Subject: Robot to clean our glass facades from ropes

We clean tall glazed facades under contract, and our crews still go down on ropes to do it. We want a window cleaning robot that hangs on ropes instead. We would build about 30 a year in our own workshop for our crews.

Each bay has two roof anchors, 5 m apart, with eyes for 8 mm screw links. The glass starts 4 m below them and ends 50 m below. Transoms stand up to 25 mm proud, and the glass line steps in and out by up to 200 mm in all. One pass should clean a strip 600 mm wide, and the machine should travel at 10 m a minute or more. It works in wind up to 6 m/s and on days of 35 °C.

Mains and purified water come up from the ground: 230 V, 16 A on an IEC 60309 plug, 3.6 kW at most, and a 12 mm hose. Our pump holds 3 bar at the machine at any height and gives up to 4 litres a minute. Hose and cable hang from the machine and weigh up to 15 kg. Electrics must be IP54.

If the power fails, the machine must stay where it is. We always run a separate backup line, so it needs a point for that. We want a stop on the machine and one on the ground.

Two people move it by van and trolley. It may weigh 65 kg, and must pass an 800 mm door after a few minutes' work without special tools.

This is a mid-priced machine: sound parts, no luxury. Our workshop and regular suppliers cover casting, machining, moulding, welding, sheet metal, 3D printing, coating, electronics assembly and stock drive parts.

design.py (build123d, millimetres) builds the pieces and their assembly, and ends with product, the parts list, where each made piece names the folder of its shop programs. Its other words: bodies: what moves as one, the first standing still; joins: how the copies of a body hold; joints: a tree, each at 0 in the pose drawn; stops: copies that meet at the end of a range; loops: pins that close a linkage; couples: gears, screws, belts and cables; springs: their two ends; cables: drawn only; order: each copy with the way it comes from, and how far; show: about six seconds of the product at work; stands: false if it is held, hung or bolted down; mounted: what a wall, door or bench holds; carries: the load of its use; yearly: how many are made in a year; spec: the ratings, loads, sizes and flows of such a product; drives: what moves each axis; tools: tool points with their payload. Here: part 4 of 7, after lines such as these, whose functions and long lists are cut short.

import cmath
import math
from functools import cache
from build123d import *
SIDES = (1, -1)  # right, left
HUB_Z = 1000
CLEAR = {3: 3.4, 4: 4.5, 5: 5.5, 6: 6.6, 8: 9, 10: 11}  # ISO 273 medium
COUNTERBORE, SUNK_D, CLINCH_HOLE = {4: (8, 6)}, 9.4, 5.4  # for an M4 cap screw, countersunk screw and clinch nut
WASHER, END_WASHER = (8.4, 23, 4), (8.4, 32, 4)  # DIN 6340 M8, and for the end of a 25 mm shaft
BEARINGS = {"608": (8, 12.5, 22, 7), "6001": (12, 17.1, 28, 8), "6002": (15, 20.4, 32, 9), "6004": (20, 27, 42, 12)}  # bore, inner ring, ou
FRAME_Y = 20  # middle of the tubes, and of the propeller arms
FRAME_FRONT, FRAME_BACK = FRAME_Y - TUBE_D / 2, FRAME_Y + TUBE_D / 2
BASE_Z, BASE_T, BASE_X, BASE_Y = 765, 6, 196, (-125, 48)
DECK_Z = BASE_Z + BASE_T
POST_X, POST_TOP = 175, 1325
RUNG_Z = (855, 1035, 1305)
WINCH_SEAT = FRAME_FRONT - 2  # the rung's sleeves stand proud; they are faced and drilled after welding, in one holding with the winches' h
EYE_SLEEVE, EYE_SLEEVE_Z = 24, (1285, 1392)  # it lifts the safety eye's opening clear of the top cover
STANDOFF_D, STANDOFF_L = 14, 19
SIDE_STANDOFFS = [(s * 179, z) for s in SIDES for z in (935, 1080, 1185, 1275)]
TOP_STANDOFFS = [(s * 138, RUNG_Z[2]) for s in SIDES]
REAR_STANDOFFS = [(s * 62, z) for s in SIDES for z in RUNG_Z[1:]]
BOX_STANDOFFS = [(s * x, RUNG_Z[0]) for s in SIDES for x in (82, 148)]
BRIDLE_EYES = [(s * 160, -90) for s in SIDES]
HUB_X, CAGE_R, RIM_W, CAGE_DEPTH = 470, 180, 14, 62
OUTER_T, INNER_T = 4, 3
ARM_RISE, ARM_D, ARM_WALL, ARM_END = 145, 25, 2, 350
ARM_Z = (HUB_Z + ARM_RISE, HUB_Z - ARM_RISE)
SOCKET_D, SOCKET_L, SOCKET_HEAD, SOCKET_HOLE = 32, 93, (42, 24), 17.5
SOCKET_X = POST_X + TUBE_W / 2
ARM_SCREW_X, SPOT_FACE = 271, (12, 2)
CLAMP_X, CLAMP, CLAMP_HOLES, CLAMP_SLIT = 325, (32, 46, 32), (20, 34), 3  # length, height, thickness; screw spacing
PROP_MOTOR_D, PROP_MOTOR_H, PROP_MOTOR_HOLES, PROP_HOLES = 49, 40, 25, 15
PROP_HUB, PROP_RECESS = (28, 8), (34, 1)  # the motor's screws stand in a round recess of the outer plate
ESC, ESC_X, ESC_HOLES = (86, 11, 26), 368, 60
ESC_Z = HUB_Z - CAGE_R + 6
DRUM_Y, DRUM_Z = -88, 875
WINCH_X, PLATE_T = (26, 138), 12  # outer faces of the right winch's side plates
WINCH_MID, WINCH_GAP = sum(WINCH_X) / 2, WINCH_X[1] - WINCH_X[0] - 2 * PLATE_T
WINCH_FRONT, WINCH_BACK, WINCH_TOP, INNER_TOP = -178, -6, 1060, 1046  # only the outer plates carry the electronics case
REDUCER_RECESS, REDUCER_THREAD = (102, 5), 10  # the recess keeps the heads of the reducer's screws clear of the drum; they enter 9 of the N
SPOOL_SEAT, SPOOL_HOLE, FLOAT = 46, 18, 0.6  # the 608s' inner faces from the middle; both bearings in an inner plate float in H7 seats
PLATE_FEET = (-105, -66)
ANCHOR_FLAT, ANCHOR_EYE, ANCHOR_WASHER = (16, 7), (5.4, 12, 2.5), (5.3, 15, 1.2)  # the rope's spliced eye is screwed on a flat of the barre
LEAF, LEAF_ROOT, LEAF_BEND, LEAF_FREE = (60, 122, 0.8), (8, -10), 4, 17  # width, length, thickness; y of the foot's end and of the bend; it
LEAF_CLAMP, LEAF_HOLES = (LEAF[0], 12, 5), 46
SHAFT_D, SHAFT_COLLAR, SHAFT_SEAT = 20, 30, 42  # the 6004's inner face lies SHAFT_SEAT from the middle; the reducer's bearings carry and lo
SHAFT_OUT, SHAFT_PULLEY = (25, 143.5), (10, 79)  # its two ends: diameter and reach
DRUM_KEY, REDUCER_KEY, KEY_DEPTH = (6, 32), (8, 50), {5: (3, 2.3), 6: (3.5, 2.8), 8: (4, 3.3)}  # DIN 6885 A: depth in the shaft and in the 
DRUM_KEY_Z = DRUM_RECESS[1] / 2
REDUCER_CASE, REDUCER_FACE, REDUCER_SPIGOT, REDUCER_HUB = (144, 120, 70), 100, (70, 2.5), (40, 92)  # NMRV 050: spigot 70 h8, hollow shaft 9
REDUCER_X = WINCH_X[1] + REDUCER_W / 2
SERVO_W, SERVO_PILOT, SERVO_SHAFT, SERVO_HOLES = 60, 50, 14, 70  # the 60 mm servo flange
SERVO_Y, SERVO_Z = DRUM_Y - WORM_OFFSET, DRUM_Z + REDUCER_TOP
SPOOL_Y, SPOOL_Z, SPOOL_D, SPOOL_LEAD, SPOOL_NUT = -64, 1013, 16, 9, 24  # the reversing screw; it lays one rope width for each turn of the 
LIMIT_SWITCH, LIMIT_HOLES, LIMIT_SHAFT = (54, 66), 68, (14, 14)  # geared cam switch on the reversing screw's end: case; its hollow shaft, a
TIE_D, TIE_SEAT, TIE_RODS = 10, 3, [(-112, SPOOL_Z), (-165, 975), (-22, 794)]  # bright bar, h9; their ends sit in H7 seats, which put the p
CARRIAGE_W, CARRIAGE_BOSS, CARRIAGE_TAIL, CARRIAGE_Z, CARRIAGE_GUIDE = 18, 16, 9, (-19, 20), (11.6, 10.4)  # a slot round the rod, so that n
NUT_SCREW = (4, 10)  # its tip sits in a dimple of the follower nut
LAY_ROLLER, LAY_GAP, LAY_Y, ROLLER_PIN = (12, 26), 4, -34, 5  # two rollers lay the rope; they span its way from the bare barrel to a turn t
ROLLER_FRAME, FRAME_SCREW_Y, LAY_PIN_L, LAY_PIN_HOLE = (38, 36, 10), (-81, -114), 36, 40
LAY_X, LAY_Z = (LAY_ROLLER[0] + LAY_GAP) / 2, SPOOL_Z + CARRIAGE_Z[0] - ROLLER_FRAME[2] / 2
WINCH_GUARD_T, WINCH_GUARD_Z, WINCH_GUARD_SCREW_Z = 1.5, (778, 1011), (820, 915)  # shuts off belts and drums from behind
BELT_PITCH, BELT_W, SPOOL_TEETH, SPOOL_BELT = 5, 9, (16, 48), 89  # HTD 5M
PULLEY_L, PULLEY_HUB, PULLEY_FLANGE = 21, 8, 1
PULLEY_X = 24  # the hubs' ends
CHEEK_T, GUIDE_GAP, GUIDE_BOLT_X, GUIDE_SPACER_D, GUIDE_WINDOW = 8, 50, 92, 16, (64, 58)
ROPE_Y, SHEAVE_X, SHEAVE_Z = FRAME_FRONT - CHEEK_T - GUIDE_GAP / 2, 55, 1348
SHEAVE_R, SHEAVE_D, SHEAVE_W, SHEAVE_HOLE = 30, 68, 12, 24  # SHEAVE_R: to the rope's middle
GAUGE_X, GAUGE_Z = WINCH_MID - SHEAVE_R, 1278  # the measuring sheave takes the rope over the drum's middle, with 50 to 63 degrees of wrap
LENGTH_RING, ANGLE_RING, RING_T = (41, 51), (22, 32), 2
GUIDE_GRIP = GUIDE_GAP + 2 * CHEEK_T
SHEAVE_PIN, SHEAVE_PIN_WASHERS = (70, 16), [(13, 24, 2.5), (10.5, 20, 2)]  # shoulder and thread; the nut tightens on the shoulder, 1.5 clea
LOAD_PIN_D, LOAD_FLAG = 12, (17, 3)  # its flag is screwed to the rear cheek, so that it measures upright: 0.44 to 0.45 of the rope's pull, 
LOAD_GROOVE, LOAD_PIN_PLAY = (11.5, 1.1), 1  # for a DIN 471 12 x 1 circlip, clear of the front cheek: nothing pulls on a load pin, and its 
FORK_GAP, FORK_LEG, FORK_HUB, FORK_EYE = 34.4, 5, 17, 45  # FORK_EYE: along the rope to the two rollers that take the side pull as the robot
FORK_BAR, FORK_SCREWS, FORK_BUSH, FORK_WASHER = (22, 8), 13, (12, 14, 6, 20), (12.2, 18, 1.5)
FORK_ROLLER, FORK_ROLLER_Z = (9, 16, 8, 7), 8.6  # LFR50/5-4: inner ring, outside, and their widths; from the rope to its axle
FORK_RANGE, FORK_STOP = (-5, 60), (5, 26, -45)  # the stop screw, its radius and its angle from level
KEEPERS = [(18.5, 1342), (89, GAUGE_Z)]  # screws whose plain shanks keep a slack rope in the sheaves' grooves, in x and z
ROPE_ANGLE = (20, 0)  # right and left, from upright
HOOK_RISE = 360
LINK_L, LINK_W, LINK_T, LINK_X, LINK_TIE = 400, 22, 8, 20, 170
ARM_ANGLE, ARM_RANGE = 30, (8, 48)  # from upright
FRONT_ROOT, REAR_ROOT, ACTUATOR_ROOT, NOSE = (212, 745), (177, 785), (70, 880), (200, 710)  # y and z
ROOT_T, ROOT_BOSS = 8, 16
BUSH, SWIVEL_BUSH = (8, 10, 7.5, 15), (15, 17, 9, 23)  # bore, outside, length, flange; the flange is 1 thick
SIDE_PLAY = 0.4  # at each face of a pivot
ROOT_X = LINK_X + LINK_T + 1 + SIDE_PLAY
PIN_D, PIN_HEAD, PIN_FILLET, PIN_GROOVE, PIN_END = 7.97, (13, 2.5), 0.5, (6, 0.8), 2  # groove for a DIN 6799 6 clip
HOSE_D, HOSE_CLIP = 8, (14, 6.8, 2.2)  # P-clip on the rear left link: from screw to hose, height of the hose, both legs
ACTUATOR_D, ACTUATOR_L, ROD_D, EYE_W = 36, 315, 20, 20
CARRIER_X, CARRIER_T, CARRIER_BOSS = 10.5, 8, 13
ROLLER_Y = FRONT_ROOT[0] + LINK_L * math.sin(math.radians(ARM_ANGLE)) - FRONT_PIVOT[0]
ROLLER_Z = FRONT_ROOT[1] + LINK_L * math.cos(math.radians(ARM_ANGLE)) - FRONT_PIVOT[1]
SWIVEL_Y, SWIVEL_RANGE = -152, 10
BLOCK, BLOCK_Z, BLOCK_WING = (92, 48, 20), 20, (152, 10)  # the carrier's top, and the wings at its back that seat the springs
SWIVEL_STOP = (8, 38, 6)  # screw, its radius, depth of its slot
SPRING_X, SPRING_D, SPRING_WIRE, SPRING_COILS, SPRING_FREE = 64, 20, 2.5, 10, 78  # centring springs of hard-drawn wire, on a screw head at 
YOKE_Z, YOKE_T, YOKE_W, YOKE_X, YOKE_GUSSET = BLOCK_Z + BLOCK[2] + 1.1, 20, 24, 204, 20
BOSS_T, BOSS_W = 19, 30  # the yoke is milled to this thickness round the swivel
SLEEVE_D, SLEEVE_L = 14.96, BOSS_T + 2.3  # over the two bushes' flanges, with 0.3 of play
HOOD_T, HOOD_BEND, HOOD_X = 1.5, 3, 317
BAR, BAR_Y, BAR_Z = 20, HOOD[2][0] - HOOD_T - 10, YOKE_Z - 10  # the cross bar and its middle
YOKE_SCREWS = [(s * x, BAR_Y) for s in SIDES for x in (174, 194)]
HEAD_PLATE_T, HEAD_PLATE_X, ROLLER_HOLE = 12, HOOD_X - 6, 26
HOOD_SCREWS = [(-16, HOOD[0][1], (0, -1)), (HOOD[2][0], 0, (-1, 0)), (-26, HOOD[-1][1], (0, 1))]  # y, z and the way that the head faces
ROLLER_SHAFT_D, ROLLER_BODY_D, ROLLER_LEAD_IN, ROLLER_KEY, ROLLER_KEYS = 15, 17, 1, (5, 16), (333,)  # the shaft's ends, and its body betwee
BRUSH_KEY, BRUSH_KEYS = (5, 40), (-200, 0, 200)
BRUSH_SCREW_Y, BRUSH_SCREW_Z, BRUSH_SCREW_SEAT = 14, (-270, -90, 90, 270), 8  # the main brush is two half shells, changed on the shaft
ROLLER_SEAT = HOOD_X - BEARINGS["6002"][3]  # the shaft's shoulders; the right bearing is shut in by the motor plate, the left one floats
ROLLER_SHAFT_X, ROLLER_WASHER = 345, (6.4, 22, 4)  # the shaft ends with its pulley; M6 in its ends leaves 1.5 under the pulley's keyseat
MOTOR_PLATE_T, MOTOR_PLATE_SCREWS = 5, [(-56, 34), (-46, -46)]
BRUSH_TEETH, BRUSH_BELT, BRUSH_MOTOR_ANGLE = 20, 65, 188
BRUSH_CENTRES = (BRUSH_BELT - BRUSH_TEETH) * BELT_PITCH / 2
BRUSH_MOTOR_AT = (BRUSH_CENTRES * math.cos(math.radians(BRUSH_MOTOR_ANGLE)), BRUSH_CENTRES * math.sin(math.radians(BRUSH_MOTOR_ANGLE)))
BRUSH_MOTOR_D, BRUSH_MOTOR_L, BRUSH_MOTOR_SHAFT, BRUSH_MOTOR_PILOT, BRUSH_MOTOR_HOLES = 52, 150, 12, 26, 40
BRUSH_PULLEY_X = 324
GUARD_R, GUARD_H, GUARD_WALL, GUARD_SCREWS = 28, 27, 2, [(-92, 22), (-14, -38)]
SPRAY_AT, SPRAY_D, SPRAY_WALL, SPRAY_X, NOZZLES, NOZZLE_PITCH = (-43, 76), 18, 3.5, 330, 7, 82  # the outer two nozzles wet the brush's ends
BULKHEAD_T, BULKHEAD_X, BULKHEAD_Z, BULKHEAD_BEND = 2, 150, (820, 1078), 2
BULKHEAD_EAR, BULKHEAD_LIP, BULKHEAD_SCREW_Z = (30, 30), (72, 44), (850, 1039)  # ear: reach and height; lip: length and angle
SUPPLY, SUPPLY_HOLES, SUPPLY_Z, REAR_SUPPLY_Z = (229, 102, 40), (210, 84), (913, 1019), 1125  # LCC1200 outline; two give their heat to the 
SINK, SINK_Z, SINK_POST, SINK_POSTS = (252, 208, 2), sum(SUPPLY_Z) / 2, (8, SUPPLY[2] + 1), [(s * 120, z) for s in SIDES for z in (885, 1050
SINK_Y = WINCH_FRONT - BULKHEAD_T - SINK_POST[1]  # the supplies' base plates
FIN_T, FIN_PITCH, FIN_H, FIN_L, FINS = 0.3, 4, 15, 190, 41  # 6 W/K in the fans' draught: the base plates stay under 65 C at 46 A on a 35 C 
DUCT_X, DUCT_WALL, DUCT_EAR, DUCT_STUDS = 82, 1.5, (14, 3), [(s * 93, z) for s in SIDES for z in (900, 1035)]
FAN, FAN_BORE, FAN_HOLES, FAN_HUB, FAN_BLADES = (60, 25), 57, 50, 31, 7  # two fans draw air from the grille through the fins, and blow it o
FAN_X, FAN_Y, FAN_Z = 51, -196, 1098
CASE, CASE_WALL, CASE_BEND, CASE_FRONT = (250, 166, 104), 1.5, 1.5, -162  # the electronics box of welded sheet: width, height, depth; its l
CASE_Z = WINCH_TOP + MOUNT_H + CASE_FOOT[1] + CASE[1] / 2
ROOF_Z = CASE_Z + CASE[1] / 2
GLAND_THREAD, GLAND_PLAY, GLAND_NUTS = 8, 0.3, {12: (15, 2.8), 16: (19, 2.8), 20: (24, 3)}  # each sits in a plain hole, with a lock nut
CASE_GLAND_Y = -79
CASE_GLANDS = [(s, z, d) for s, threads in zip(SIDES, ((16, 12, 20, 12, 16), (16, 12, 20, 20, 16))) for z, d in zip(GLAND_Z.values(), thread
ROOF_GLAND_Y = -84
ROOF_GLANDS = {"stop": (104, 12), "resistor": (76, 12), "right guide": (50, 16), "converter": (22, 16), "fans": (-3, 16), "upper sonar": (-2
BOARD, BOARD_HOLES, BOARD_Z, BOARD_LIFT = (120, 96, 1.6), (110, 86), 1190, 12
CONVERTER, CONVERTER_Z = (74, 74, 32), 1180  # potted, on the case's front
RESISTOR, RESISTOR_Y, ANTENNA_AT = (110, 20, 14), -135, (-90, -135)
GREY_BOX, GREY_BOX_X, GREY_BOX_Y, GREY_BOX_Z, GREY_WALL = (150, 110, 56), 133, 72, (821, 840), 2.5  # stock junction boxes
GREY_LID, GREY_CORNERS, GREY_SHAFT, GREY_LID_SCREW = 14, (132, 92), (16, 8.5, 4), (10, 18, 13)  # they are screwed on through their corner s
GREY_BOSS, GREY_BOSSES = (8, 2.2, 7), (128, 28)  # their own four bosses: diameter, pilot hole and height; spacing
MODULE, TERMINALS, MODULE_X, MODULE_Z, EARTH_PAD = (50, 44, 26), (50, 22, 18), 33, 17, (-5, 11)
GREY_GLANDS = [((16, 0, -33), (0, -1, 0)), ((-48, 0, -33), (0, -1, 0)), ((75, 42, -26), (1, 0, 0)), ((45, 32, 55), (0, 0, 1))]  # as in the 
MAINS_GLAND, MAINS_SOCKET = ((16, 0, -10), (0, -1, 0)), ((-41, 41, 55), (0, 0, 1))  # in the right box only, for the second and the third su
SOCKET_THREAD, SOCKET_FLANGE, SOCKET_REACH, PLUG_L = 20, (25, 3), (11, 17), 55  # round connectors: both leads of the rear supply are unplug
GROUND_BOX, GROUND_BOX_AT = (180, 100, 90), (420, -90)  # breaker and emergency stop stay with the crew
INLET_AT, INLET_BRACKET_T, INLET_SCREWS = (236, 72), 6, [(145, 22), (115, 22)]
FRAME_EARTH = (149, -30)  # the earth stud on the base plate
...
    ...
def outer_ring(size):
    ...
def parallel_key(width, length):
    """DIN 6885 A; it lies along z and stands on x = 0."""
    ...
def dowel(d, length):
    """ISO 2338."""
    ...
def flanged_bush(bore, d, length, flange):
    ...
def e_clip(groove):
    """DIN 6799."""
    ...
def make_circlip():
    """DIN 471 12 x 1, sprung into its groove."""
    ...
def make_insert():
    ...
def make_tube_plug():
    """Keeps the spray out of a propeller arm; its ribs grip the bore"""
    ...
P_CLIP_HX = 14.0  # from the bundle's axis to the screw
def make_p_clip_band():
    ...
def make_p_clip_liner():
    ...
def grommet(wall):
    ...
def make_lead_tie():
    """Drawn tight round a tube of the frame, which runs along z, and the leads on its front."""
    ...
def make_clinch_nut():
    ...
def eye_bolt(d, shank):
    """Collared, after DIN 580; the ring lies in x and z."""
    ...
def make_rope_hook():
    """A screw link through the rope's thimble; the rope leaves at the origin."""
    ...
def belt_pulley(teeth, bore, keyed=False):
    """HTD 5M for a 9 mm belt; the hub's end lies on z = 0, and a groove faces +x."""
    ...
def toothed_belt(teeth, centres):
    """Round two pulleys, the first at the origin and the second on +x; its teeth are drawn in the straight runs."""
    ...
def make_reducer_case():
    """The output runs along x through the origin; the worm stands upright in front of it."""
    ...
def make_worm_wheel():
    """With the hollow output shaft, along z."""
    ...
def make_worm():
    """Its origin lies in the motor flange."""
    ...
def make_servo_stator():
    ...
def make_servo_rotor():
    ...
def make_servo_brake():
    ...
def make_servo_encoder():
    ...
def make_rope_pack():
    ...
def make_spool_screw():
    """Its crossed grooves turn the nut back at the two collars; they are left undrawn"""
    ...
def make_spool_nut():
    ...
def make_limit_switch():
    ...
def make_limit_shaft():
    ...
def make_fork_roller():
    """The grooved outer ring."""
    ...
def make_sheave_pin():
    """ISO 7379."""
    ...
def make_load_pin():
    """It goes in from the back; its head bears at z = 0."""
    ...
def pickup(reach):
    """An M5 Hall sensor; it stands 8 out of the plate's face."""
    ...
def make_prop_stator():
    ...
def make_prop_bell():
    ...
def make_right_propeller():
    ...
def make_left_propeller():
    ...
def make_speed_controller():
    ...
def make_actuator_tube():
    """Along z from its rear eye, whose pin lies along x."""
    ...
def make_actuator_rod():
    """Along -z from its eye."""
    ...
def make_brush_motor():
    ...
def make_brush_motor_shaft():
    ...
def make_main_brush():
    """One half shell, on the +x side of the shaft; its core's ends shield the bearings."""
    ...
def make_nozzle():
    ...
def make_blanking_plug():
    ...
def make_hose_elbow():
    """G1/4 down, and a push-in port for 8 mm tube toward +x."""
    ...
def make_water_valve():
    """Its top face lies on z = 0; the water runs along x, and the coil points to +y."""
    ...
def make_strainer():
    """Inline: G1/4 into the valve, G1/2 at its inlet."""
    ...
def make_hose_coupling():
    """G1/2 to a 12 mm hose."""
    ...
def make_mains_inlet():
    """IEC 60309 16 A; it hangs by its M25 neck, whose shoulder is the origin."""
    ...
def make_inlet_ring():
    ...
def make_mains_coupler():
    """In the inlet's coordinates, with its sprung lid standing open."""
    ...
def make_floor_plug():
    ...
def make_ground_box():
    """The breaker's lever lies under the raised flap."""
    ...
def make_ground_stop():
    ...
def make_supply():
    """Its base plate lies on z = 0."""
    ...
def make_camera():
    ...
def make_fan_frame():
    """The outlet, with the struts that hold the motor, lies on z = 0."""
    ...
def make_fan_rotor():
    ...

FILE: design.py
def make_round_socket():
    """Its flange bears on z = 0."""
    (flange_d, flange_t), (inside, outside), r = SOCKET_FLANGE, SOCKET_REACH, SOCKET_THREAD / 2
    with BuildPart() as socket:
        turned((0, -inside), (r, -inside), (r, 0), (flange_d / 2, 0), (flange_d / 2, flange_t), (r, flange_t), (r, outside - 1), (r - 1, outside), (0, outside))
    return socket.part


def make_round_plug():
    """In its socket's coordinates, with coupling ring and cord grip."""
    ring_z, face, r = SOCKET_FLANGE[1] + 3, SOCKET_REACH[1], SOCKET_THREAD / 2
    with BuildPart() as plug:
        turned((0, face), (r, face), (r, ring_z), (r + 3, ring_z), (r + 3, face + 6), (r + 1, face + 7), (r + 1, PLUG_L - 14), (r - 1, PLUG_L - 12), (r - 1, PLUG_L - 2), (r - 3, PLUG_L), (0, PLUG_L))
    return plug.part


def grey_half(depth):
    """A tray of the junction box with its corner posts; it opens along +z."""
    width, height, _ = GREY_BOX
    with BuildPart() as tray:
        with BuildSketch():
            RectangleRounded(width, height, 6)
        extrude(amount=depth)
        with BuildSketch(Plane.XY.offset(GREY_WALL)):
            RectangleRounded(width - 2 * GREY_WALL, height - 2 * GREY_WALL, GREY_SHAFT[0] / 2)
            with Locations(GREY_SHAFTS):
                Circle(GREY_SHAFT[0] / 2, mode=Mode.SUBTRACT)
        extrude(amount=depth, mode=Mode.SUBTRACT)
    return tray.part


def grey_box(s):
    """The origin is the middle of its base; it opens toward the wall along +z, with y down."""
    depth, (boss_d, pilot, boss_h), (_, bore, floor), tray = GREY_BOX[2], GREY_BOSS, GREY_SHAFT, grey_half(GREY_BOX[2])
    with BuildPart() as box:
        add(tray)
        with Locations([(x, y, depth) for x, y in GREY_SHAFTS]):
            drill(GREY_LID_SCREW[0], GREY_LID_SCREW[0] + 2)
            drill(bore, depth - floor)
            drill(CLEAR[4], depth)
        with Locations([(x, y, boss_h) for x, y in GREY_PLATE_SCREWS]):
            Cylinder(boss_d / 2, boss_h, align=HANGING)
            drill(pilot, boss_h - 1.5)
        for d, place in grey_entries(s):
            with Locations(place):
                drill(d + GLAND_PLAY, GREY_WALL)
    return box.part


def grey_entries(s):
    """Thread and place of each hole of the drilling plan, in the box's coordinates."""
    plan = [(16, *entry) for entry in GREY_GLANDS] + [(16, *MAINS_GLAND), (SOCKET_THREAD, *MAINS_SOCKET)] * (s > 0)
    return [(d, at(s * x, -z, y, (s * way[0], -way[2], way[1]))) for d, (x, y, z), way in plan]


def make_grey_lid():
    """Its outside lies on z = 0."""
    tray = grey_half(GREY_LID)
    with BuildPart() as lid:
        add(tray)
        chamfer(lid.edges().group_by(Axis.Z)[0], 1.5)
        with Locations([at(x, y, 0, DOWN) for x, y in GREY_SHAFTS]):
            drill(GREY_LID_SCREW[0] + 0.5, GREY_LID)
            drill(GREY_LID_SCREW[2] + 0.5, 4)
    return lid.part


def make_grey_lid_screw():
    d, length, head = GREY_LID_SCREW
    with BuildPart() as screw:
        turned((0, -length), (d / 2 - 1, -length), (d / 2, 1 - length), (d / 2, 0), (head / 2, 0), (head / 2, 3.5), (0, 3.5))
        with Locations((0, 0, 1.5)):
            Box(head, 1.6, 2, align=STANDING, mode=Mode.SUBTRACT)
    return screw.part


# ---- Where the units stand

def outward(s, x, y, z):
    """A place on side s whose z points away from the middle, with y up."""
    return at(s * x, y, z, (s, 0, 0), (0, s, 0))


def winch(s):
    return outward(s, WINCH_MID, DRUM_Y, DRUM_Z)


def spool(s):
    return outward(s, WINCH_MID, SPOOL_Y, SPOOL_Z)


def servo(s):
    return Pos(s * REDUCER_X, SERVO_Y, SERVO_Z)


def guide(s):
    return at(s * SHEAVE_X, ROPE_Y, SHEAVE_Z, FRONT)


def fork(s):
    return guide(s) * Rot(0, 0, -s * ROPE_ANGLE[s < 0])


def fork_frame(s):
    """The left fork is the right one turned over."""
    return fork(s) * Rot(0, 180 * (s < 0), 0)


def gauge(s):
    return at(s * GAUGE_X, ROPE_Y, GAUGE_Z, FRONT)


def arm(x, s, k):
    """On the upper (k = 1) or lower (k = -1) propeller arm."""
    return at(s * x, FRAME_Y, HUB_Z + k * ARM_RISE, (s, 0, 0), (0, s * k, 0))


def cage(s):
    return at(s * HUB_X, 0, HUB_Z, BACK, (s, 0, 0))


def roller(s):
    return HEAD * at(0, 0, 0, (s, 0, 0))


def grey(s):
    return at(s * GREY_BOX_X, GREY_BOX_Y, GREY_BOX_Z[s < 0], BACK)


def point(place, x=0, y=0, z=0):
    return tuple((place * Pos(x, y, z)).position)


def on_link(root, distance, x=0):
    return along((x, *root), LINK_WAY, distance)


HEAD = Pos(0, ROLLER_Y, ROLLER_Z)
CASE_AT = at(0, CASE_FRONT, CASE_Z, BACK)
LINK_WAY = (0, sin(ARM_ANGLE), cos(ARM_ANGLE))
ROOTS = (FRONT_ROOT, REAR_ROOT)
ROD_EYE = on_link(REAR_ROOT, LINK_L)
ACTUATOR_WAY = tuple((Vector(ROD_EYE) - Vector(0, *ACTUATOR_ROOT)).normalized())
ROOT_PINS = [at(-ROOT_X - ROOT_T, y, z, RIGHT) for y, z in (*ROOTS, ACTUATOR_ROOT)]
HEAD_PINS = [at(*on_link(root, LINK_L, -LINK_X - LINK_T), RIGHT) for root in ROOTS]
LINK_SEATS = [at(*on_link(root, LINK_TIE, s * (LINK_X + LINK_T)), (s, 0, 0), LINK_WAY) for root in ROOTS for s in SIDES]
HOSE_SEAT = LINK_SEATS[-1] * Rot(0, 0, 180)
BELT_PLANE = (PULLEY_L + PULLEY_HUB) / 2  # from a pulley's hub end
DRUM_PULLEYS = [at(s * PULLEY_X, DRUM_Y, DRUM_Z, (-s, 0, 0), (0, s, 0)) for s in SIDES]
SPOOL_PULLEYS = [at(s * PULLEY_X, SPOOL_Y, SPOOL_Z, (-s, 0, 0), (0, s, 0)) for s in SIDES]
BRUSH_MOTOR = HEAD * at(HOOD_X, *BRUSH_MOTOR_AT, RIGHT)
MOTOR_PULLEY = BRUSH_MOTOR * Pos(0, 0, BRUSH_PULLEY_X - HOOD_X)
GUIDE_FRONT = FRAME_FRONT - GUIDE_GRIP
HOOKS = [fork(s) * at(-s * SHEAVE_R, HOOK_RISE / cos(ROPE_ANGLE[s < 0]), 0, BACK) for s in SIDES]
FORK_HEADS = [fork_frame(s) * at(-SHEAVE_R, FORK_EYE, 0, RIGHT, UP) for s in SIDES]  # z along the rollers' axles
LAY_ROLLERS = [at(s * WINCH_MID + k * LAY_X, LAY_Y, LAY_Z, BACK) for s in SIDES for k in SIDES]
SHOES = [Pos(s * WINCH_MID, 0, DECK_Z) * SHOE_SEAT for s in SIDES]
LOAD_PINS = [at(s * GAUGE_X, FRAME_FRONT, GAUGE_Z, BACK, (s, 0, 0)) for s in SIDES]
SHEAVE_PINS = [at(s * SHEAVE_X, FRAME_FRONT + SHEAVE_PIN_WASHERS[0][2], SHEAVE_Z, BACK) for s in SIDES]
LIMITS = [outward(s, WINCH_X[1], SPOOL_Y, SPOOL_Z) for s in SIDES]
BRUSH_HALVES = [roller(1) * Rot(0, 0, turn) for turn in (0, 180)]
PROP_Z = OUTER_T + PROP_MOTOR_H + PROP_HUB[1] / 2
REAR_Y = FRAME_BACK + STANDOFF_L
SUPPLIES = [at(0, SINK_Y, z, BACK) for z in SUPPLY_Z] + [at(0, REAR_Y, REAR_SUPPLY_Z, FRONT)]
FANS = [at(s * FAN_X, FAN_Y, FAN_Z + FAN[1], DOWN) for s in SIDES]
SOCKETS_AT = [grey(1) * grey_entries(1)[-1][1], at(PANEL_SOCKET_AT[0], REAR_Y + REAR_T, PANEL_SOCKET_AT[1], BACK)]  # mains and 48 V
LEAD_TIES = [place for s in SIDES for place in (Pos(s * POST_X, FRAME_Y, LEAD_TIE_Z), at(s * LEAD_TIE_X, FRAME_Y, RUNG_Z[2], LEFT, UP))]
ENTRIES = ([(d, outward(s, CASE[0] / 2, CASE_GLAND_Y, z), CASE_WALL) for s, z, d in CASE_GLANDS] + [(d, at(x, ROOF_GLAND_Y, ROOF_Z), CASE_WALL) for x, d in ROOF_GLANDS.values()]
           + [(d, grey(s) * place, GREY_WALL) for s in SIDES for d, place in grey_entries(s) if d != SOCKET_THREAD])  # thread, place and wall
GLANDS = {size: [(place, wall) for d, place, wall in ENTRIES if d == size] for size in GLAND_NUTS}
VISOR_SEATS = [outward(s, BULKHEAD_X + BULKHEAD_T + EAR[0], EAR_Y, z) for s in SIDES for z in EAR_Z]
LEDGE_SEATS = [at(s * LEDGE_AT[0], LEDGE_AT[1], BASE_Z, DOWN) for s in SIDES]
COVER_SEATS = [at(x, BACK_Y, z, BACK) for x, z in SIDE_STANDOFFS + TOP_STANDOFFS]
INLET = Pos(*INLET_AT, BASE_Z - INLET_BRACKET_T)
SPRAY_ELBOW = HEAD * at(-SPRAY_X, *SPRAY_AT, LEFT, FRONT)
VALVE_ELBOW = at(VALVE_AT[0] + 20, VALVE_AT[1], PIPE_Z, RIGHT)
STRAINER = at(VALVE_AT[0] - 20, VALVE_AT[1], PIPE_Z, LEFT)
FLOOR_PLUG, FLOOR_COUPLING = at(*FLOOR_PLUG_AT, 24, RIGHT), at(*FLOOR_COUPLING_AT, 12, RIGHT)
CASE_SEATS = [CASE_AT * Pos(x, CASE_Z - z, CASE_WALL) for x, z, _ in CASE_MODULES]
*DRIVES, CONTACTOR_AT, FUSES_AT, AUX_FUSES_AT, SUPPLY_BAR_AT, RETURN_BAR_AT = CASE_SEATS
CONVERTER_AT, RESISTOR_AT = at(0, CASE_FRONT, CONVERTER_Z, FRONT), Pos(0, RESISTOR_Y, ROOF_Z)
CASE_STUDS = [place * Pos(x, y) for place, feet in zip([*CASE_SEATS, CONVERTER_AT, RESISTOR_AT], [*[feet for _, _, feet in CASE_MODULES], CONVERTER_FEET, RESISTOR_FEET]) for x, y in feet]
BOARD_AT = CASE_AT * Pos(0, CASE_Z - BOARD_Z, BOARD_LIFT)
EARTH_STUDS = [grey(1) * Pos(*EARTH_PAD, GREY_DECK), Pos(*FRAME_EARTH, DECK_Z)]
SUPPLY_SCREWS = [  # serrated washers under them cut the paint, and earth sink plate and rear panel through the supplies' cases
    place * at(a * SUPPLY_HOLES[0] / 2, b * SUPPLY_HOLES[1] / 2, -wall, DOWN) for place, wall in zip(SUPPLIES, (SINK[2], SINK[2], REAR_T)) for a in SIDES for b in SIDES
]
MODULES = [grey(s) * Pos(s * k * MODULE_X, -MODULE_Z, GREY_DECK) for s in SIDES for k in SIDES]  # mains terminals, brush driver, actuator driver, 24 V terminals

if __name__ == "__main__":
    link, root_plate, carrier_cheek, main_brush, stud = make_link(), make_root_plate(), make_carrier_cheek(), make_main_brush(), make_stud()
    post, standoff, clamp, sheave, fork_leg, fork_bar = make_post(), make_standoff(), make_arm_clamp(), make_sheave(), make_fork_leg(), make_fork_bar()
    outer_cage, inner_cage, cage_post, tie_rod, nozzle, clip = make_outer_cage(), make_inner_cage(), make_cage_post(), make_tie_rod(), make_nozzle(), e_clip(PIN_GROOVE[0])
    assembly = Compound(children=[
        Pos(0, 0, BASE_Z) * make_base_plate(),  # Base plate-1
        *[at(s * POST_X, FRAME_Y, (DECK_Z + POST_TOP) / 2, LEFT, UP) * post for s in SIDES],  # Post
        Pos(0, FRAME_Y, RUNG_Z[0]) * make_lower_rung(),  # Lower rung-1
        Pos(0, FRAME_Y, RUNG_Z[1]) * make_winch_rung(),  # Winch rung-1
        Pos(0, FRAME_Y, RUNG_Z[2]) * make_load_beam(),  # Load beam-1
        *[at(s * GUIDE_BOLT_X, FRAME_FRONT, RUNG_Z[2], BACK) * make_bolt_sleeve() for s in SIDES],  # Bolt sleeve
        *[at(x, WINCH_SEAT, RUNG_Z[1], BACK) * make_rung_sleeve() for x in PLATE_XS],  # Rung sleeve
        Pos(0, FRAME_Y, EYE_SLEEVE_Z[0]) * make_eye_sleeve(),  # Eye sleeve-1
        *[arm(SOCKET_X, s, -s) * make_arm_socket() for s in SIDES],  # Arm socket
        *[arm(SOCKET_X, s, s) * make_deep_arm_socket() for s in SIDES],  # Deep arm socket
        *[at(x, FRAME_BACK, z, BACK) * standoff for x, z in SIDE_STANDOFFS + TOP_STANDOFFS + REAR_STANDOFFS],  # Standoff
        *[at(x, FRAME_BACK, z, BACK) * make_box_standoff() for x, z in BOX_STANDOFFS],  # Box standoff
        *[Location(across(x)) * root_plate for x in (ROOT_X, -ROOT_X - ROOT_T)],  # Root plate
        *[at(x, y, BASE_Z, DOWN, BACK) * eye_bolt(8, 16) for x, y in BRIDLE_EYES],  # Bridle eye
        *[Pos(x, y, DECK_Z) * lock_nut(8) for x, y in BRIDLE_EYES],  # Bridle eye nut
        *[Pos(x, y, BASE_Z) * grommet(BASE_T) for x, y in LEAD_HOLES],  # Grommet
        *[place * make_lead_tie() for place in LEAD_TIES],  # Lead tie
        Pos(0, FRAME_Y, EYE_SLEEVE_Z[1]) * eye_bolt(10, 120),  # Safety eye-1
        at(0, FRAME_Y, EYE_SLEEVE_Z[0], DOWN) * lock_nut(10),  # Safety eye nut-1

        Location(across(-WINCH_X[1])) * make_winch_plate_a(),  # Winch plate A-1
        Location(across(WINCH_X[1])) * make_winch_plate_b(),  # Winch plate B-1
        Location(across(WINCH_X[0])) * make_winch_plate_c(),  # Winch plate C-1
        Location(across(-WINCH_X[0])) * make_winch_plate_d(),  # Winch plate D-1
        *[winch(s) * make_drum() for s in SIDES],  # Drum
        *[winch(s) * make_drum_shaft() for s in SIDES],  # Drum shaft
        *[winch(s) * Pos(0, 0, -SHAFT_SEAT) * make_drum_sleeve() for s in SIDES],  # Drum sleeve
        *[winch(s) * Pos(SHAFT_D / 2 - KEY_DEPTH[6][0], 0, DRUM_KEY_Z) * parallel_key(*DRUM_KEY) for s in SIDES],  # Drum key
        *[winch(s) * Pos(SHAFT_OUT[0] / 2 - KEY_DEPTH[8][0], 0, REDUCER_X - WINCH_MID) * parallel_key(*REDUCER_KEY) for s in SIDES],  # Reducer key
        *[winch(s) * make_rope_pack() for s in SIDES],  # Wound rope
        *[winch(s) * ANCHOR * Pos(0, 0, ANCHOR_EYE[2]) * ring(*ANCHOR_WASHER) for s in SIDES],  # Anchor washer
        *[winch(s) * ANCHOR * Pos(0, 0, ANCHOR_EYE[2] + ANCHOR_WASHER[2]) * button_screw(5, 12) for s in SIDES],  # Anchor screw
        *[winch(s) * at(0, 0, -SHAFT_SEAT, DOWN) * inner_ring("6004") for s in SIDES],  # Drum bearing inner
        *[winch(s) * at(0, 0, -SHAFT_SEAT, DOWN) * outer_ring("6004") for s in SIDES],  # Drum bearing outer
        *[outward(s, WINCH_X[0] + PLATE_T - TIE_SEAT, y, z) * tie_rod for s in SIDES for y, z in TIE_RODS],  # Tie rod
        *[at(s * x, y, z, (s * k, 0, 0)) * button_screw(5, 20) for s in SIDES for x, k in zip(WINCH_X, (-1, 1)) for y, z in TIE_RODS],  # Tie screw
        *[Pos(s * REDUCER_X, DRUM_Y, DRUM_Z) * make_reducer_case() for s in SIDES],  # Reducer case
        *[outward(s, REDUCER_X, DRUM_Y, DRUM_Z) * make_worm_wheel() for s in SIDES],  # Reducer wheel
        *[outward(s, REDUCER_X + REDUCER_HUB[1] / 2, DRUM_Y, DRUM_Z) * ring(*END_WASHER) for s in SIDES],  # Shaft washer
        *[outward(s, REDUCER_X + REDUCER_HUB[1] / 2 + END_WASHER[2], DRUM_Y, DRUM_Z) * button_screw(8, 20) for s in SIDES],  # Shaft screw
        *[servo(s) * make_worm() for s in SIDES],  # Reducer worm
        *[at(s * (WINCH_X[1] - PLATE_T + REDUCER_RECESS[1]), y, z, (-s, 0, 0)) * button_screw(8, 16) for s in SIDES for y, z in REDUCER_SCREWS],  # Reducer screw
        *[servo(s) * make_servo_stator() for s in SIDES],  # Servo stator
        *[servo(s) * make_servo_rotor() for s in SIDES],  # Servo rotor
        *[servo(s) * make_servo_brake() for s in SIDES],  # Servo brake
        *[servo(s) * make_servo_encoder() for s in SIDES],  # Servo encoder
        *[servo(s) * Pos(a * SERVO_HOLES / 2, b * SERVO_HOLES / 2, 7) * cap_screw(5, 16) for s in SIDES for a, b in CORNERS],  # Servo screw
        *[spool(s) * make_spool_screw() for s in SIDES],  # Reversing screw
        *[at(s * WINCH_MID, SPOOL_Y, SPOOL_Z, RIGHT) * make_spool_nut() for s in SIDES],  # Reversing nut
        *[spool(s) * at(0, 0, k * SPOOL_SEAT, (0, 0, k)) * inner_ring("608") for s in SIDES for k in (-1, 1)],  # Spool bearing inner
        *[spool(s) * at(0, 0, k * SPOOL_SEAT, (0, 0, k)) * outer_ring("608") for s in SIDES for k in (-1, 1)],  # Spool bearing outer
        *[at(s * WINCH_MID, SPOOL_Y, SPOOL_Z, RIGHT) * make_carriage() for s in SIDES],  # Carriage
        *[Pos(s * WINCH_MID, SPOOL_Y, SPOOL_Z + CARRIAGE_Z[1]) * set_screw(*NUT_SCREW) for s in SIDES],  # Nut set screw
        *[Pos(s * WINCH_MID, LAY_Y, LAY_Z - ROLLER_FRAME[2] / 2) * make_roller_frame() for s in SIDES],  # Roller frame
        *[at(s * WINCH_MID, y, LAY_Z - ROLLER_FRAME[2] / 2, DOWN) * cap_screw(4, 16) for s in SIDES for y in FRAME_SCREW_Y],  # Roller frame screw
        *[place * Pos(0, 0, -LAY_ROLLER[1] / 2) * make_lay_roller() for place in LAY_ROLLERS],  # Lay roller

        *[place * Pos(0, 0, -LAY_PIN_L / 2) * dowel(ROLLER_PIN, LAY_PIN_L) for place in LAY_ROLLERS],  # Lay pin
        *[place * make_limit_switch() for place in LIMITS],  # Limit switch
        *[place * make_limit_shaft() for place in LIMITS],  # Limit switch shaft
        *[place * Pos(k * LIMIT_HOLES / 2, 0, 4) * button_screw(4, 12) for place in LIMITS for k in SIDES],  # Limit switch screw
        *[Pos(s * WINCH_MID, 0, DECK_Z) * make_pressure_leaf() for s in SIDES],  # Pressure leaf
        *[place * make_pressure_shoe() for place in SHOES],  # Pressure shoe
        *[place * at(k * LEAF_HOLES / 2, 0, -LEAF[2], DOWN) * button_screw(4, 8) for place in SHOES for k in SIDES],  # Shoe screw
        *[Pos(s * WINCH_MID, 0, DECK_Z + LEAF[2]) * make_leaf_clamp() for s in SIDES],  # Leaf clamp
        *[at(x, y, BASE_Z, DOWN) * button_screw(4, 12) for x, y in LEAF_SCREWS],  # Leaf screw
        *[place * belt_pulley(SPOOL_TEETH[0], SHAFT_PULLEY[0]) for place in DRUM_PULLEYS],  # Drum pulley
        *[place * belt_pulley(SPOOL_TEETH[1], BEARINGS["608"][0]) for place in SPOOL_PULLEYS],  # Spool pulley
        *[place * at(d / 2 + 5, 0, PULLEY_HUB / 2, RIGHT) * set_screw(4, 6) for place, d in zip([*DRUM_PULLEYS, *SPOOL_PULLEYS, MOTOR_PULLEY], [SHAFT_PULLEY[0]] * 2 + [BEARINGS["608"][0]] * 2 + [BRUSH_MOTOR_SHAFT])],  # Pulley set screw
        *[at(s * (PULLEY_X - BELT_PLANE), DRUM_Y, DRUM_Z, RIGHT, (0, SPOOL_Y - DRUM_Y, SPOOL_Z - DRUM_Z)) * toothed_belt(SPOOL_TEETH, math.hypot(SPOOL_Y - DRUM_Y, SPOOL_Z - DRUM_Z)) for s in SIDES],  # Spool belt
        *[at(x, y, BASE_Z, DOWN) * cap_screw(6, 16) for x in PLATE_XS for y in PLATE_FEET],  # Winch foot screw
        *[at(x, FRAME_BACK, RUNG_Z[1], BACK) * cap_screw(6, 55) for x in PLATE_XS],  # Winch back screw
        Location(facing(WINCH_BACK + WINCH_GUARD_T)) * make_winch_guard(),  # Winch guard-1
        *[at(x, WINCH_BACK + WINCH_GUARD_T, z, BACK) * button_screw(4, 8) for x, z in WINCH_GUARD_SCREWS],  # Winch guard screw

        Location(facing(FRAME_FRONT)) * make_rear_guide_cheek(),  # Rear guide cheek-1
        Location(facing(GUIDE_FRONT + CHEEK_T)) * make_front_guide_cheek(),  # Front guide cheek-1
        *[at(s * GUIDE_BOLT_X, FRAME_FRONT - CHEEK_T, RUNG_Z[2], FRONT) * make_guide_spacer() for s in SIDES],  # Guide spacer
        *[at(s * GUIDE_BOLT_X, GUIDE_FRONT, RUNG_Z[2], FRONT) * cap_screw(8, 120) for s in SIDES],  # Guide bolt
        *[at(s * GUIDE_BOLT_X, FRAME_BACK, RUNG_Z[2], BACK) * lock_nut(8) for s in SIDES],  # Guide nut
        *[place * make_load_pin() for place in LOAD_PINS],  # Load pin
        *[place * Pos(LOAD_FLAG[0], 0, LOAD_FLAG[1]) * button_screw(4, 10) for place in LOAD_PINS],  # Flag screw
        *[at(s * GAUGE_X, GUIDE_FRONT - LOAD_PIN_PLAY - 0.05, GAUGE_Z, FRONT) * make_circlip() for s in SIDES],  # Load pin circlip
        *[place * make_sheave_pin() for place in SHEAVE_PINS],  # Sheave pin
        *[place * at(0, 0, 0, DOWN) * ring(*SHEAVE_PIN_WASHERS[0]) for place in SHEAVE_PINS],  # Sheave pin washer
        *[place * at(0, 0, -SHEAVE_PIN[0], DOWN) * ring(*SHEAVE_PIN_WASHERS[1]) for place in SHEAVE_PINS],  # Sheave nut washer
        *[place * at(0, 0, -SHEAVE_PIN[0] - SHEAVE_PIN_WASHERS[1][2], DOWN) * lock_nut(10) for place in SHEAVE_PINS],  # Sheave pin nut
        *[place(s) * sheave for s in SIDES for place in (guide, gauge)],  # Sheave
        *[place(s) * Pos(0, 0, -BEARINGS["6001"][3] / 2) * inner_ring("6001") for s in SIDES for place in (guide, gauge)],  # Sheave bearing inner
        *[place(s) * Pos(0, 0, -BEARINGS["6001"][3] / 2) * outer_ring("6001") for s in SIDES for place in (guide, gauge)],  # Sheave bearing outer
        *[gauge(s) * at(0, 0, k * BEARINGS["6001"][3] / 2, (0, 0, k)) * make_gauge_spacer() for s in SIDES for k in SIDES],  # Gauge spacer
        *[guide(s) * at(0, 0, k * BEARINGS["6001"][3] / 2, (0, 0, k)) * make_sheave_spacer() for s in SIDES for k in SIDES],  # Sheave spacer
        *[gauge(s) * Pos(0, 0, SHEAVE_W / 2 - RING_T) * ring(LENGTH_RING[0], LENGTH_RING[1] - 0.1, RING_T) for s in SIDES],  # Length ring
        *[fork_frame(s) * Pos(0, 0, z) * fork_leg for s in SIDES for z in (FORK_GAP / 2, -FORK_GAP / 2 - FORK_LEG)[::s]],  # Fork leg
        *[fork(s) * at(0, 0, k * (FORK_GAP / 2 + FORK_LEG), (0, 0, k)) * flanged_bush(*FORK_BUSH) for s in SIDES for k in SIDES],  # Fork bush
        *[guide(s) * at(0, 0, k * GUIDE_GAP / 2, (0, 0, -k)) * ring(*FORK_WASHER) for s in SIDES for k in SIDES],  # Fork washer
        *[fork_frame(s) * at(x, y, s * k * (FORK_GAP / 2 + FORK_LEG), (0, 0, s * k)) * button_screw(4, 12) for s in SIDES for k in SIDES for x, y in FORK_HOLES],  # Fork screw
        *[place * at(0, 0, k * FORK_ROLLER[2] / 2, (0, 0, k)) * fork_bar for place in FORK_HEADS for k in SIDES],  # Fork bar
        *[place * Pos(k * FORK_ROLLER_Z, 0, -FORK_ROLLER[2] / 2 - FORK_BAR[1]) * dowel(ROLLER_PIN, FORK_ROLLER[2] + 2 * FORK_BAR[1]) for place in FORK_HEADS for k in SIDES],  # Fork pin
        *[place * Pos(k * FORK_ROLLER_Z, 0, -FORK_ROLLER[2] / 2) * ring(ROLLER_PIN, FORK_ROLLER[0], FORK_ROLLER[2]) for place in FORK_HEADS for k in SIDES],  # Fork roller inner
        *[place * Pos(k * FORK_ROLLER_Z, 0, 0) * make_fork_roller() for place in FORK_HEADS for k in SIDES],  # Fork roller outer
        *[fork(s) * Pos(0, 0, FORK_GAP / 2 + FORK_LEG) * ring(*ANGLE_RING, RING_T) for s in SIDES],  # Angle ring
        *[at(s * FORK_STOP_AT[0], FRAME_FRONT, FORK_STOP_AT[1], BACK) * cap_screw(FORK_STOP[0], 16) for s in SIDES],  # Fork stop
        *[at(s * x, GUIDE_FRONT, z, FRONT) * cap_screw(4, 65) for s in SIDES for x, z in KEEPERS],  # Rope keeper
        *[at(s * PICKUPS[0][0], GUIDE_FRONT, PICKUPS[0][1], FRONT) * pickup(26) for s in SIDES],  # Length sensor
        *[at(s * PICKUPS[1][0], GUIDE_FRONT, PICKUPS[1][1], FRONT) * pickup(8) for s in SIDES],  # Angle sensor
        *[place * make_rope_hook() for place in HOOKS],  # Rope hook

        *[arm(ARM_END, s, -s) * make_arm_tube() for s in SIDES],  # Arm tube
        *[arm(ARM_END, s, s) * make_long_arm_tube() for s in SIDES],  # Long arm tube
        *[outward(s, ARM_END, FRAME_Y, z) * make_tube_plug() for s in SIDES for z in ARM_Z],  # Tube plug
        *[at(s * ARM_SCREW_X, FRAME_Y, z + k * (SOCKET_HEAD[0] / 2 - SPOT_FACE[1]), (0, 0, k)) * cap_screw(6, 40) for s in SIDES for k, z in zip(SIDES, ARM_Z)],  # Arm screw
        *[at(s * CLAMP_X, FRAME_Y, z, (k, 0, 0), (0, 0, -k)) * clamp for s in SIDES for k, z in zip(SIDES, ARM_Z)],  # Arm clamp
        *[cage(s) * at(x, y, 0, DOWN) * button_screw(4, 30) for s in SIDES for x, y in CLAMP_SCREWS],  # Clamp screw
        *[cage(s) * outer_cage for s in SIDES],  # Outer cage
        *[cage(s) * Pos(0, 0, OUTER_T + CAGE_DEPTH) * inner_cage for s in SIDES],  # Inner cage
        *[cage(s) * Pos(x, y, OUTER_T) * cage_post for s in SIDES for x, y in CAGE_POSTS],  # Cage post
        *[cage(s) * at(x, y, z, way) * button_screw(4, 12) for s in SIDES for z, way in ((0, DOWN), (OUTER_T + CAGE_DEPTH + INNER_T, UP)) for x, y in CAGE_POSTS],  # Cage screw
        *[cage(s) * Pos(0, 0, OUTER_T) * make_prop_stator() for s in SIDES],  # Propeller motor stator
        *[cage(s) * Pos(0, 0, OUTER_T) * make_prop_bell() for s in SIDES],  # Propeller motor bell
        *[cage(s) * at(x, y, PROP_RECESS[1], DOWN) * cap_screw(3, 8) for s in SIDES for x, y in PROP_MOTOR_SCREWS],  # Propeller motor screw
        cage(1) * Pos(0, 0, PROP_Z) * make_right_propeller(),  # Right propeller-1
        cage(-1) * Pos(0, 0, PROP_Z) * make_left_propeller(),  # Left propeller-1
        *[cage(s) * Pos(k * PROP_HOLES / 2, 0, PROP_Z + PROP_HUB[1] / 2) * cap_screw(3, 12) for s in SIDES for k in SIDES],  # Propeller screw
        *[at(s * ESC_X, OUTER_T, ESC_Z, BACK) * make_speed_controller() for s in SIDES],  # Speed controller
        *[at(s * (HUB_X + x), 0, ESC_Z, FRONT) * button_screw(3, 10) for s in SIDES for x, _ in ESC_SCREWS],  # Speed controller screw

        *[at(x, *root, RIGHT, LINK_WAY) * link for root in ROOTS for x in (LINK_X, -LINK_X - LINK_T)],  # Link
        *[at(*on_link(root, far, s * x), (s * k, 0, 0)) * flanged_bush(*BUSH) for root in ROOTS for s in SIDES for far, x, k in ((0, LINK_X + LINK_T, 1), (LINK_L, LINK_X, -1))],  # Link bush
        *[at(*on_link(root, LINK_TIE, -LINK_X), RIGHT) * make_link_tie() for root in ROOTS],  # Link tie
        HOSE_SEAT * Rot(0, 0, -90) * Pos(-P_CLIP_HX, 0, 0) * make_p_clip_band(),  # Hose clip band-1
        HOSE_SEAT * Rot(0, 0, -90) * Pos(-P_CLIP_HX, 0, 0) * make_p_clip_liner(),  # Hose clip liner-1
        *[place * button_screw(6, 20) for place in (*LINK_SEATS[:-1], HOSE_SEAT * Pos(0, 0, HOSE_CLIP[2]))],  # Link screw
        at(-ROOT_X, *NOSE, RIGHT) * make_nose_tie(),  # Nose tie-1
        *[outward(s, ROOT_X + ROOT_T, *NOSE) * cap_screw(6, 16) for s in SIDES],  # Nose screw
        *[place * make_root_pin() for place in ROOT_PINS],  # Root pin
        *[place * make_head_pin() for place in HEAD_PINS],  # Head pin
        *[place * Pos(0, 0, 2 * SIDE_PLAY + 0.05 - 2 * place.position.X) * clip for place in ROOT_PINS + HEAD_PINS],  # Clip
        at(0, *ACTUATOR_ROOT, ACTUATOR_WAY) * make_actuator_tube(),  # Actuator tube-1
        at(*ROD_EYE, ACTUATOR_WAY) * make_actuator_rod(),  # Actuator rod-1
        *[at(-EYE_W / 2, y, z, RIGHT) * ring(BUSH[0] + 0.03, BUSH[1], EYE_W) for y, z in (ACTUATOR_ROOT, ROD_EYE[1:])],  # Eye bush
        *[outward(s, EYE_W / 2 + SIDE_PLAY, *ACTUATOR_ROOT) * make_eye_spacer() for s in SIDES],  # Eye spacer
        *[HEAD * Location(across(x)) * carrier_cheek for x in (CARRIER_X, -CARRIER_X - CARRIER_T)],  # Carrier cheek
        HEAD * Pos(0, SWIVEL_Y, BLOCK_Z) * make_carrier_block(),  # Carrier block-1
        *[HEAD * Pos(s * (CARRIER_X + CARRIER_T / 2), y, BLOCK_Z + BLOCK[2] - COUNTERBORE[4][1]) * cap_screw(4, 20) for s in SIDES for y in BLOCK_SCREW_Y],  # Carrier screw
        HEAD * Pos(0, SWIVEL_Y, BLOCK_Z + BLOCK[2]) * make_swivel_sleeve(),  # Swivel sleeve-1
        HEAD * Pos(0, SWIVEL_Y, BLOCK_Z + BLOCK[2] + SLEEVE_L) * ring(*WASHER),  # Swivel washer-1
        HEAD * Pos(0, SWIVEL_Y, BLOCK_Z + BLOCK[2] + SLEEVE_L + WASHER[2]) * cap_screw(8, 40),  # Swivel bolt-1
        *[HEAD * at(s * SPRING_X, SPRING_Y[0], SPRING_Z, BACK) * make_centring_spring() for s in SIDES],  # Centring spring
        *[HEAD * at(s * SPRING_X, y, SPRING_Z, way) * cap_screw(8, 10) for y, way in zip(SPRING_Y, (BACK, FRONT)) for s in SIDES],  # Seat screw

        HEAD * Pos(0, 0, YOKE_Z) * make_yoke(),  # Yoke-1
        *[HEAD * at(0, SWIVEL_Y, z, way) * flanged_bush(*SWIVEL_BUSH) for z, way in ((YOKE_Z, DOWN), (YOKE_Z + BOSS_T, UP))],  # Swivel bush
        HEAD * Pos(SWIVEL_STOP[1], SWIVEL_Y, YOKE_Z + YOKE_T) * button_screw(SWIVEL_STOP[0], 25),  # Swivel stop-1
        HEAD * Pos(0, BAR_Y, BAR_Z) * make_cross_bar(),  # Cross bar-1
        *[HEAD * Pos(x, y, YOKE_Z + YOKE_T) * cap_screw(6, 35) for x, y in YOKE_SCREWS],  # Yoke screw
        *[HEAD * at(s * HEAD_PLATE_X, BAR_Y - BAR / 2, BAR_Z, FRONT) * cap_screw(6, 35) for s in SIDES],  # Bar screw
        HEAD * make_hood(),  # Hood-1
        *[HEAD * at(s * HEAD_PLATE_X, y + HOOD_T * way[0], z + HOOD_T * way[1], (0, *way)) * button_screw(4, 8) for s in SIDES for y, z, way in HOOD_SCREWS],  # Hood screw
        HEAD * Location(across(HOOD_X - HEAD_PLATE_T)) * make_right_head_plate(),  # Right head plate-1
        HEAD * Location(across(-HOOD_X)) * make_left_head_plate(),  # Left head plate-1
        roller(1) * make_roller_shaft(),  # Roller shaft-1
        *[roller(1) * Pos(ROLLER_SHAFT_D / 2 - KEY_DEPTH[5][0], 0, z) * parallel_key(*ROLLER_KEY) for z in ROLLER_KEYS],  # Roller key
        *[roller(1) * Pos(roller_shaft_d(z) / 2 - KEY_DEPTH[5][0], 0, z) * parallel_key(*BRUSH_KEY) for z in BRUSH_KEYS],  # Brush key
        *[place * main_brush for place in BRUSH_HALVES],  # Main brush
        *[place * at(BRUSH_SCREW_SEAT, BRUSH_SCREW_Y, z, RIGHT) * cap_screw(5, 16) for place in BRUSH_HALVES for z in BRUSH_SCREW_Z],  # Brush screw
        *[roller(s) * Pos(0, 0, ROLLER_SEAT) * inner_ring("6002") for s in SIDES],  # Roller bearing inner
        *[roller(s) * Pos(0, 0, ROLLER_SEAT) * outer_ring("6002") for s in SIDES],  # Roller bearing outer
        roller(1) * Pos(0, 0, ROLLER_SEAT + BEARINGS["6002"][3]) * make_short_roller_spacer(),  # Short roller spacer-1
        roller(-1) * Pos(0, 0, ROLLER_SEAT + BEARINGS["6002"][3]) * make_long_roller_spacer(),  # Long roller spacer-1
        *[roller(s) * Pos(0, 0, ROLLER_SHAFT_X) * ring(*ROLLER_WASHER) for s in SIDES],  # Roller washer
        *[roller(s) * Pos(0, 0, ROLLER_SHAFT_X + ROLLER_WASHER[2]) * button_screw(6, 20) for s in SIDES],  # Roller screw
        roller(1) * Pos(0, 0, BRUSH_PULLEY_X) * belt_pulley(BRUSH_TEETH, ROLLER_SHAFT_D, keyed=True),  # Roller pulley-1
        MOTOR_PULLEY * belt_pulley(BRUSH_TEETH, BRUSH_MOTOR_SHAFT),  # Motor pulley-1
        roller(1) * Pos(0, 0, BRUSH_PULLEY_X + BELT_PLANE) * Rot(0, 0, BRUSH_MOTOR_ANGLE) * toothed_belt((BRUSH_TEETH, BRUSH_TEETH), BRUSH_CENTRES),  # Brush belt-1
        HEAD * Location(across(HOOD_X)) * make_motor_plate(),  # Motor plate-1
        *[HEAD * at(HOOD_X + MOTOR_PLATE_T, y, z, RIGHT) * button_screw(5, 16) for y, z in MOTOR_PLATE_SCREWS],  # Motor plate screw
        BRUSH_MOTOR * make_brush_motor(),  # Brush motor-1
        BRUSH_MOTOR * make_brush_motor_shaft(),  # Brush motor shaft-1
        *[HEAD * at(HOOD_X + MOTOR_PLATE_T, y, z, RIGHT) * button_screw(4, 12) for y, z in BRUSH_MOTOR_SCREWS],  # Brush motor screw
        HEAD * Location(across(HOOD_X + MOTOR_PLATE_T)) * make_belt_guard(),  # Belt guard-1
        *[HEAD * at(HOOD_X + MOTOR_PLATE_T + 4, y, z, RIGHT) * button_screw(4, 8) for y, z in GUARD_SCREWS],  # Guard screw
        HEAD * at(0, *SPRAY_AT, RIGHT) * make_spray_bar(),  # Spray bar-1
        *[HEAD * at(s * HEAD_PLATE_X, SPRAY_AT[0] + SPRAY_D / 2 + 20, SPRAY_AT[1], BACK) * set_screw(6, 20) for s in SIDES],  # Spray set screw
        *[HEAD * at(x, SPRAY_AT[0] + SPRAY_D / 2, SPRAY_AT[1], BACK, UP) * nozzle for x in NOZZLE_XS],  # Nozzle
        HEAD * at(SPRAY_X, *SPRAY_AT, RIGHT) * make_blanking_plug(),  # Blanking plug-1
        *[place * make_hose_elbow() for place in (VALVE_ELBOW, SPRAY_ELBOW)],  # Hose elbow

        Pos(*VALVE_AT, BASE_Z) * make_water_valve(),  # Water valve-1
        *[Pos(VALVE_AT[0] + s * VALVE_HOLES / 2, VALVE_AT[1], DECK_Z) * cap_screw(4, 12) for s in SIDES],  # Valve screw
        STRAINER * make_strainer(),  # Strainer-1
        *[place * make_hose_coupling() for place in (STRAINER * Pos(0, 0, 52), FLOOR_COUPLING)],  # Hose coupling
        Pos(0, 0, BASE_Z - INLET_BRACKET_T) * make_inlet_bracket(),  # Inlet bracket-1
        *[at(x, y, BASE_Z - INLET_BRACKET_T, DOWN) * button_screw(6, 12) for x, y in INLET_SCREWS],  # Bracket screw
        INLET * make_mains_inlet(),  # Mains inlet-1
        INLET * make_inlet_ring(),  # Inlet ring-1
        INLET * make_mains_coupler(),  # Mains coupler-1
        Pos(*INLET_AT, BASE_Z) * nut(25, 32, 6),  # Inlet nut-1
        FLOOR_PLUG * make_floor_plug(),  # Mains plug-1
        Pos(*GROUND_BOX_AT) * make_ground_box(),  # Breaker-1
        Pos(*GROUND_BOX_AT) * Pos(-GROUND_BOX[0] / 4, 0, GROUND_BOX[2]) * make_ground_stop(),  # Ground stop-1

        Location(facing(WINCH_FRONT)) * make_bulkhead(),  # Bulkhead-1
        *[at(s * BULKHEAD_X, EAR_Y, z, (-s, 0, 0)) * make_clinch_nut() for s in SIDES for z in EAR_Z],  # Clinch nut
        *[at(s * PLATE_XS[-1], WINCH_FRONT - BULKHEAD_T, z, FRONT) * button_screw(5, 10) for s in SIDES for z in BULKHEAD_SCREW_Z],  # Bulkhead screw
        *[place * make_supply() for place in SUPPLIES],  # Power supply
        *[place * Pos(0, 0, 0.5) * button_screw(4, 8) for place in SUPPLY_SCREWS],  # Supply screw
        *[at(x, WINCH_FRONT - BULKHEAD_T, z, FRONT) * make_sink_post() for x, z in SINK_POSTS],  # Sink post
        *[at(x, y, z, way) * button_screw(4, 10) for y, way in ((SINK_FRONT, FRONT), (WINCH_FRONT, BACK)) for x, z in SINK_POSTS],  # Sink screw
        Location(facing(SINK_Y)) * make_sink_plate(),  # Sink plate-1

        at(-(FINS - 1) * FIN_PITCH / 2, SINK_FRONT, SINK_Z - FIN_L / 2, FRONT) * make_folded_fins(),  # Folded fins-1
        *[at(x, SINK_Y, z, FRONT) * stud for x, z in DUCT_STUDS],  # Duct stud
        Location() * make_air_duct(),  # Air duct-1
        *[at(x, SINK_FRONT - DUCT_EAR[1], z, FRONT) * lock_nut(4) for x, z in DUCT_STUDS],  # Duct nut
        *[place * at(x, y, FAN[1], DOWN) * make_insert() for place in FANS for x, y in FAN_SCREWS],  # Fan insert
        *[place * make_fan_frame() for place in FANS],  # Fan frame
        *[place * make_fan_rotor() for place in FANS],  # Fan rotor
        *[place * at(x, y, 0, DOWN) * button_screw(4, 30) for place in FANS for x, y in FAN_SCREWS],  # Fan screw
        at(0, WINCH_FRONT - BULKHEAD_T, CAMERA_Z, FRONT) * make_camera(),  # Camera-1
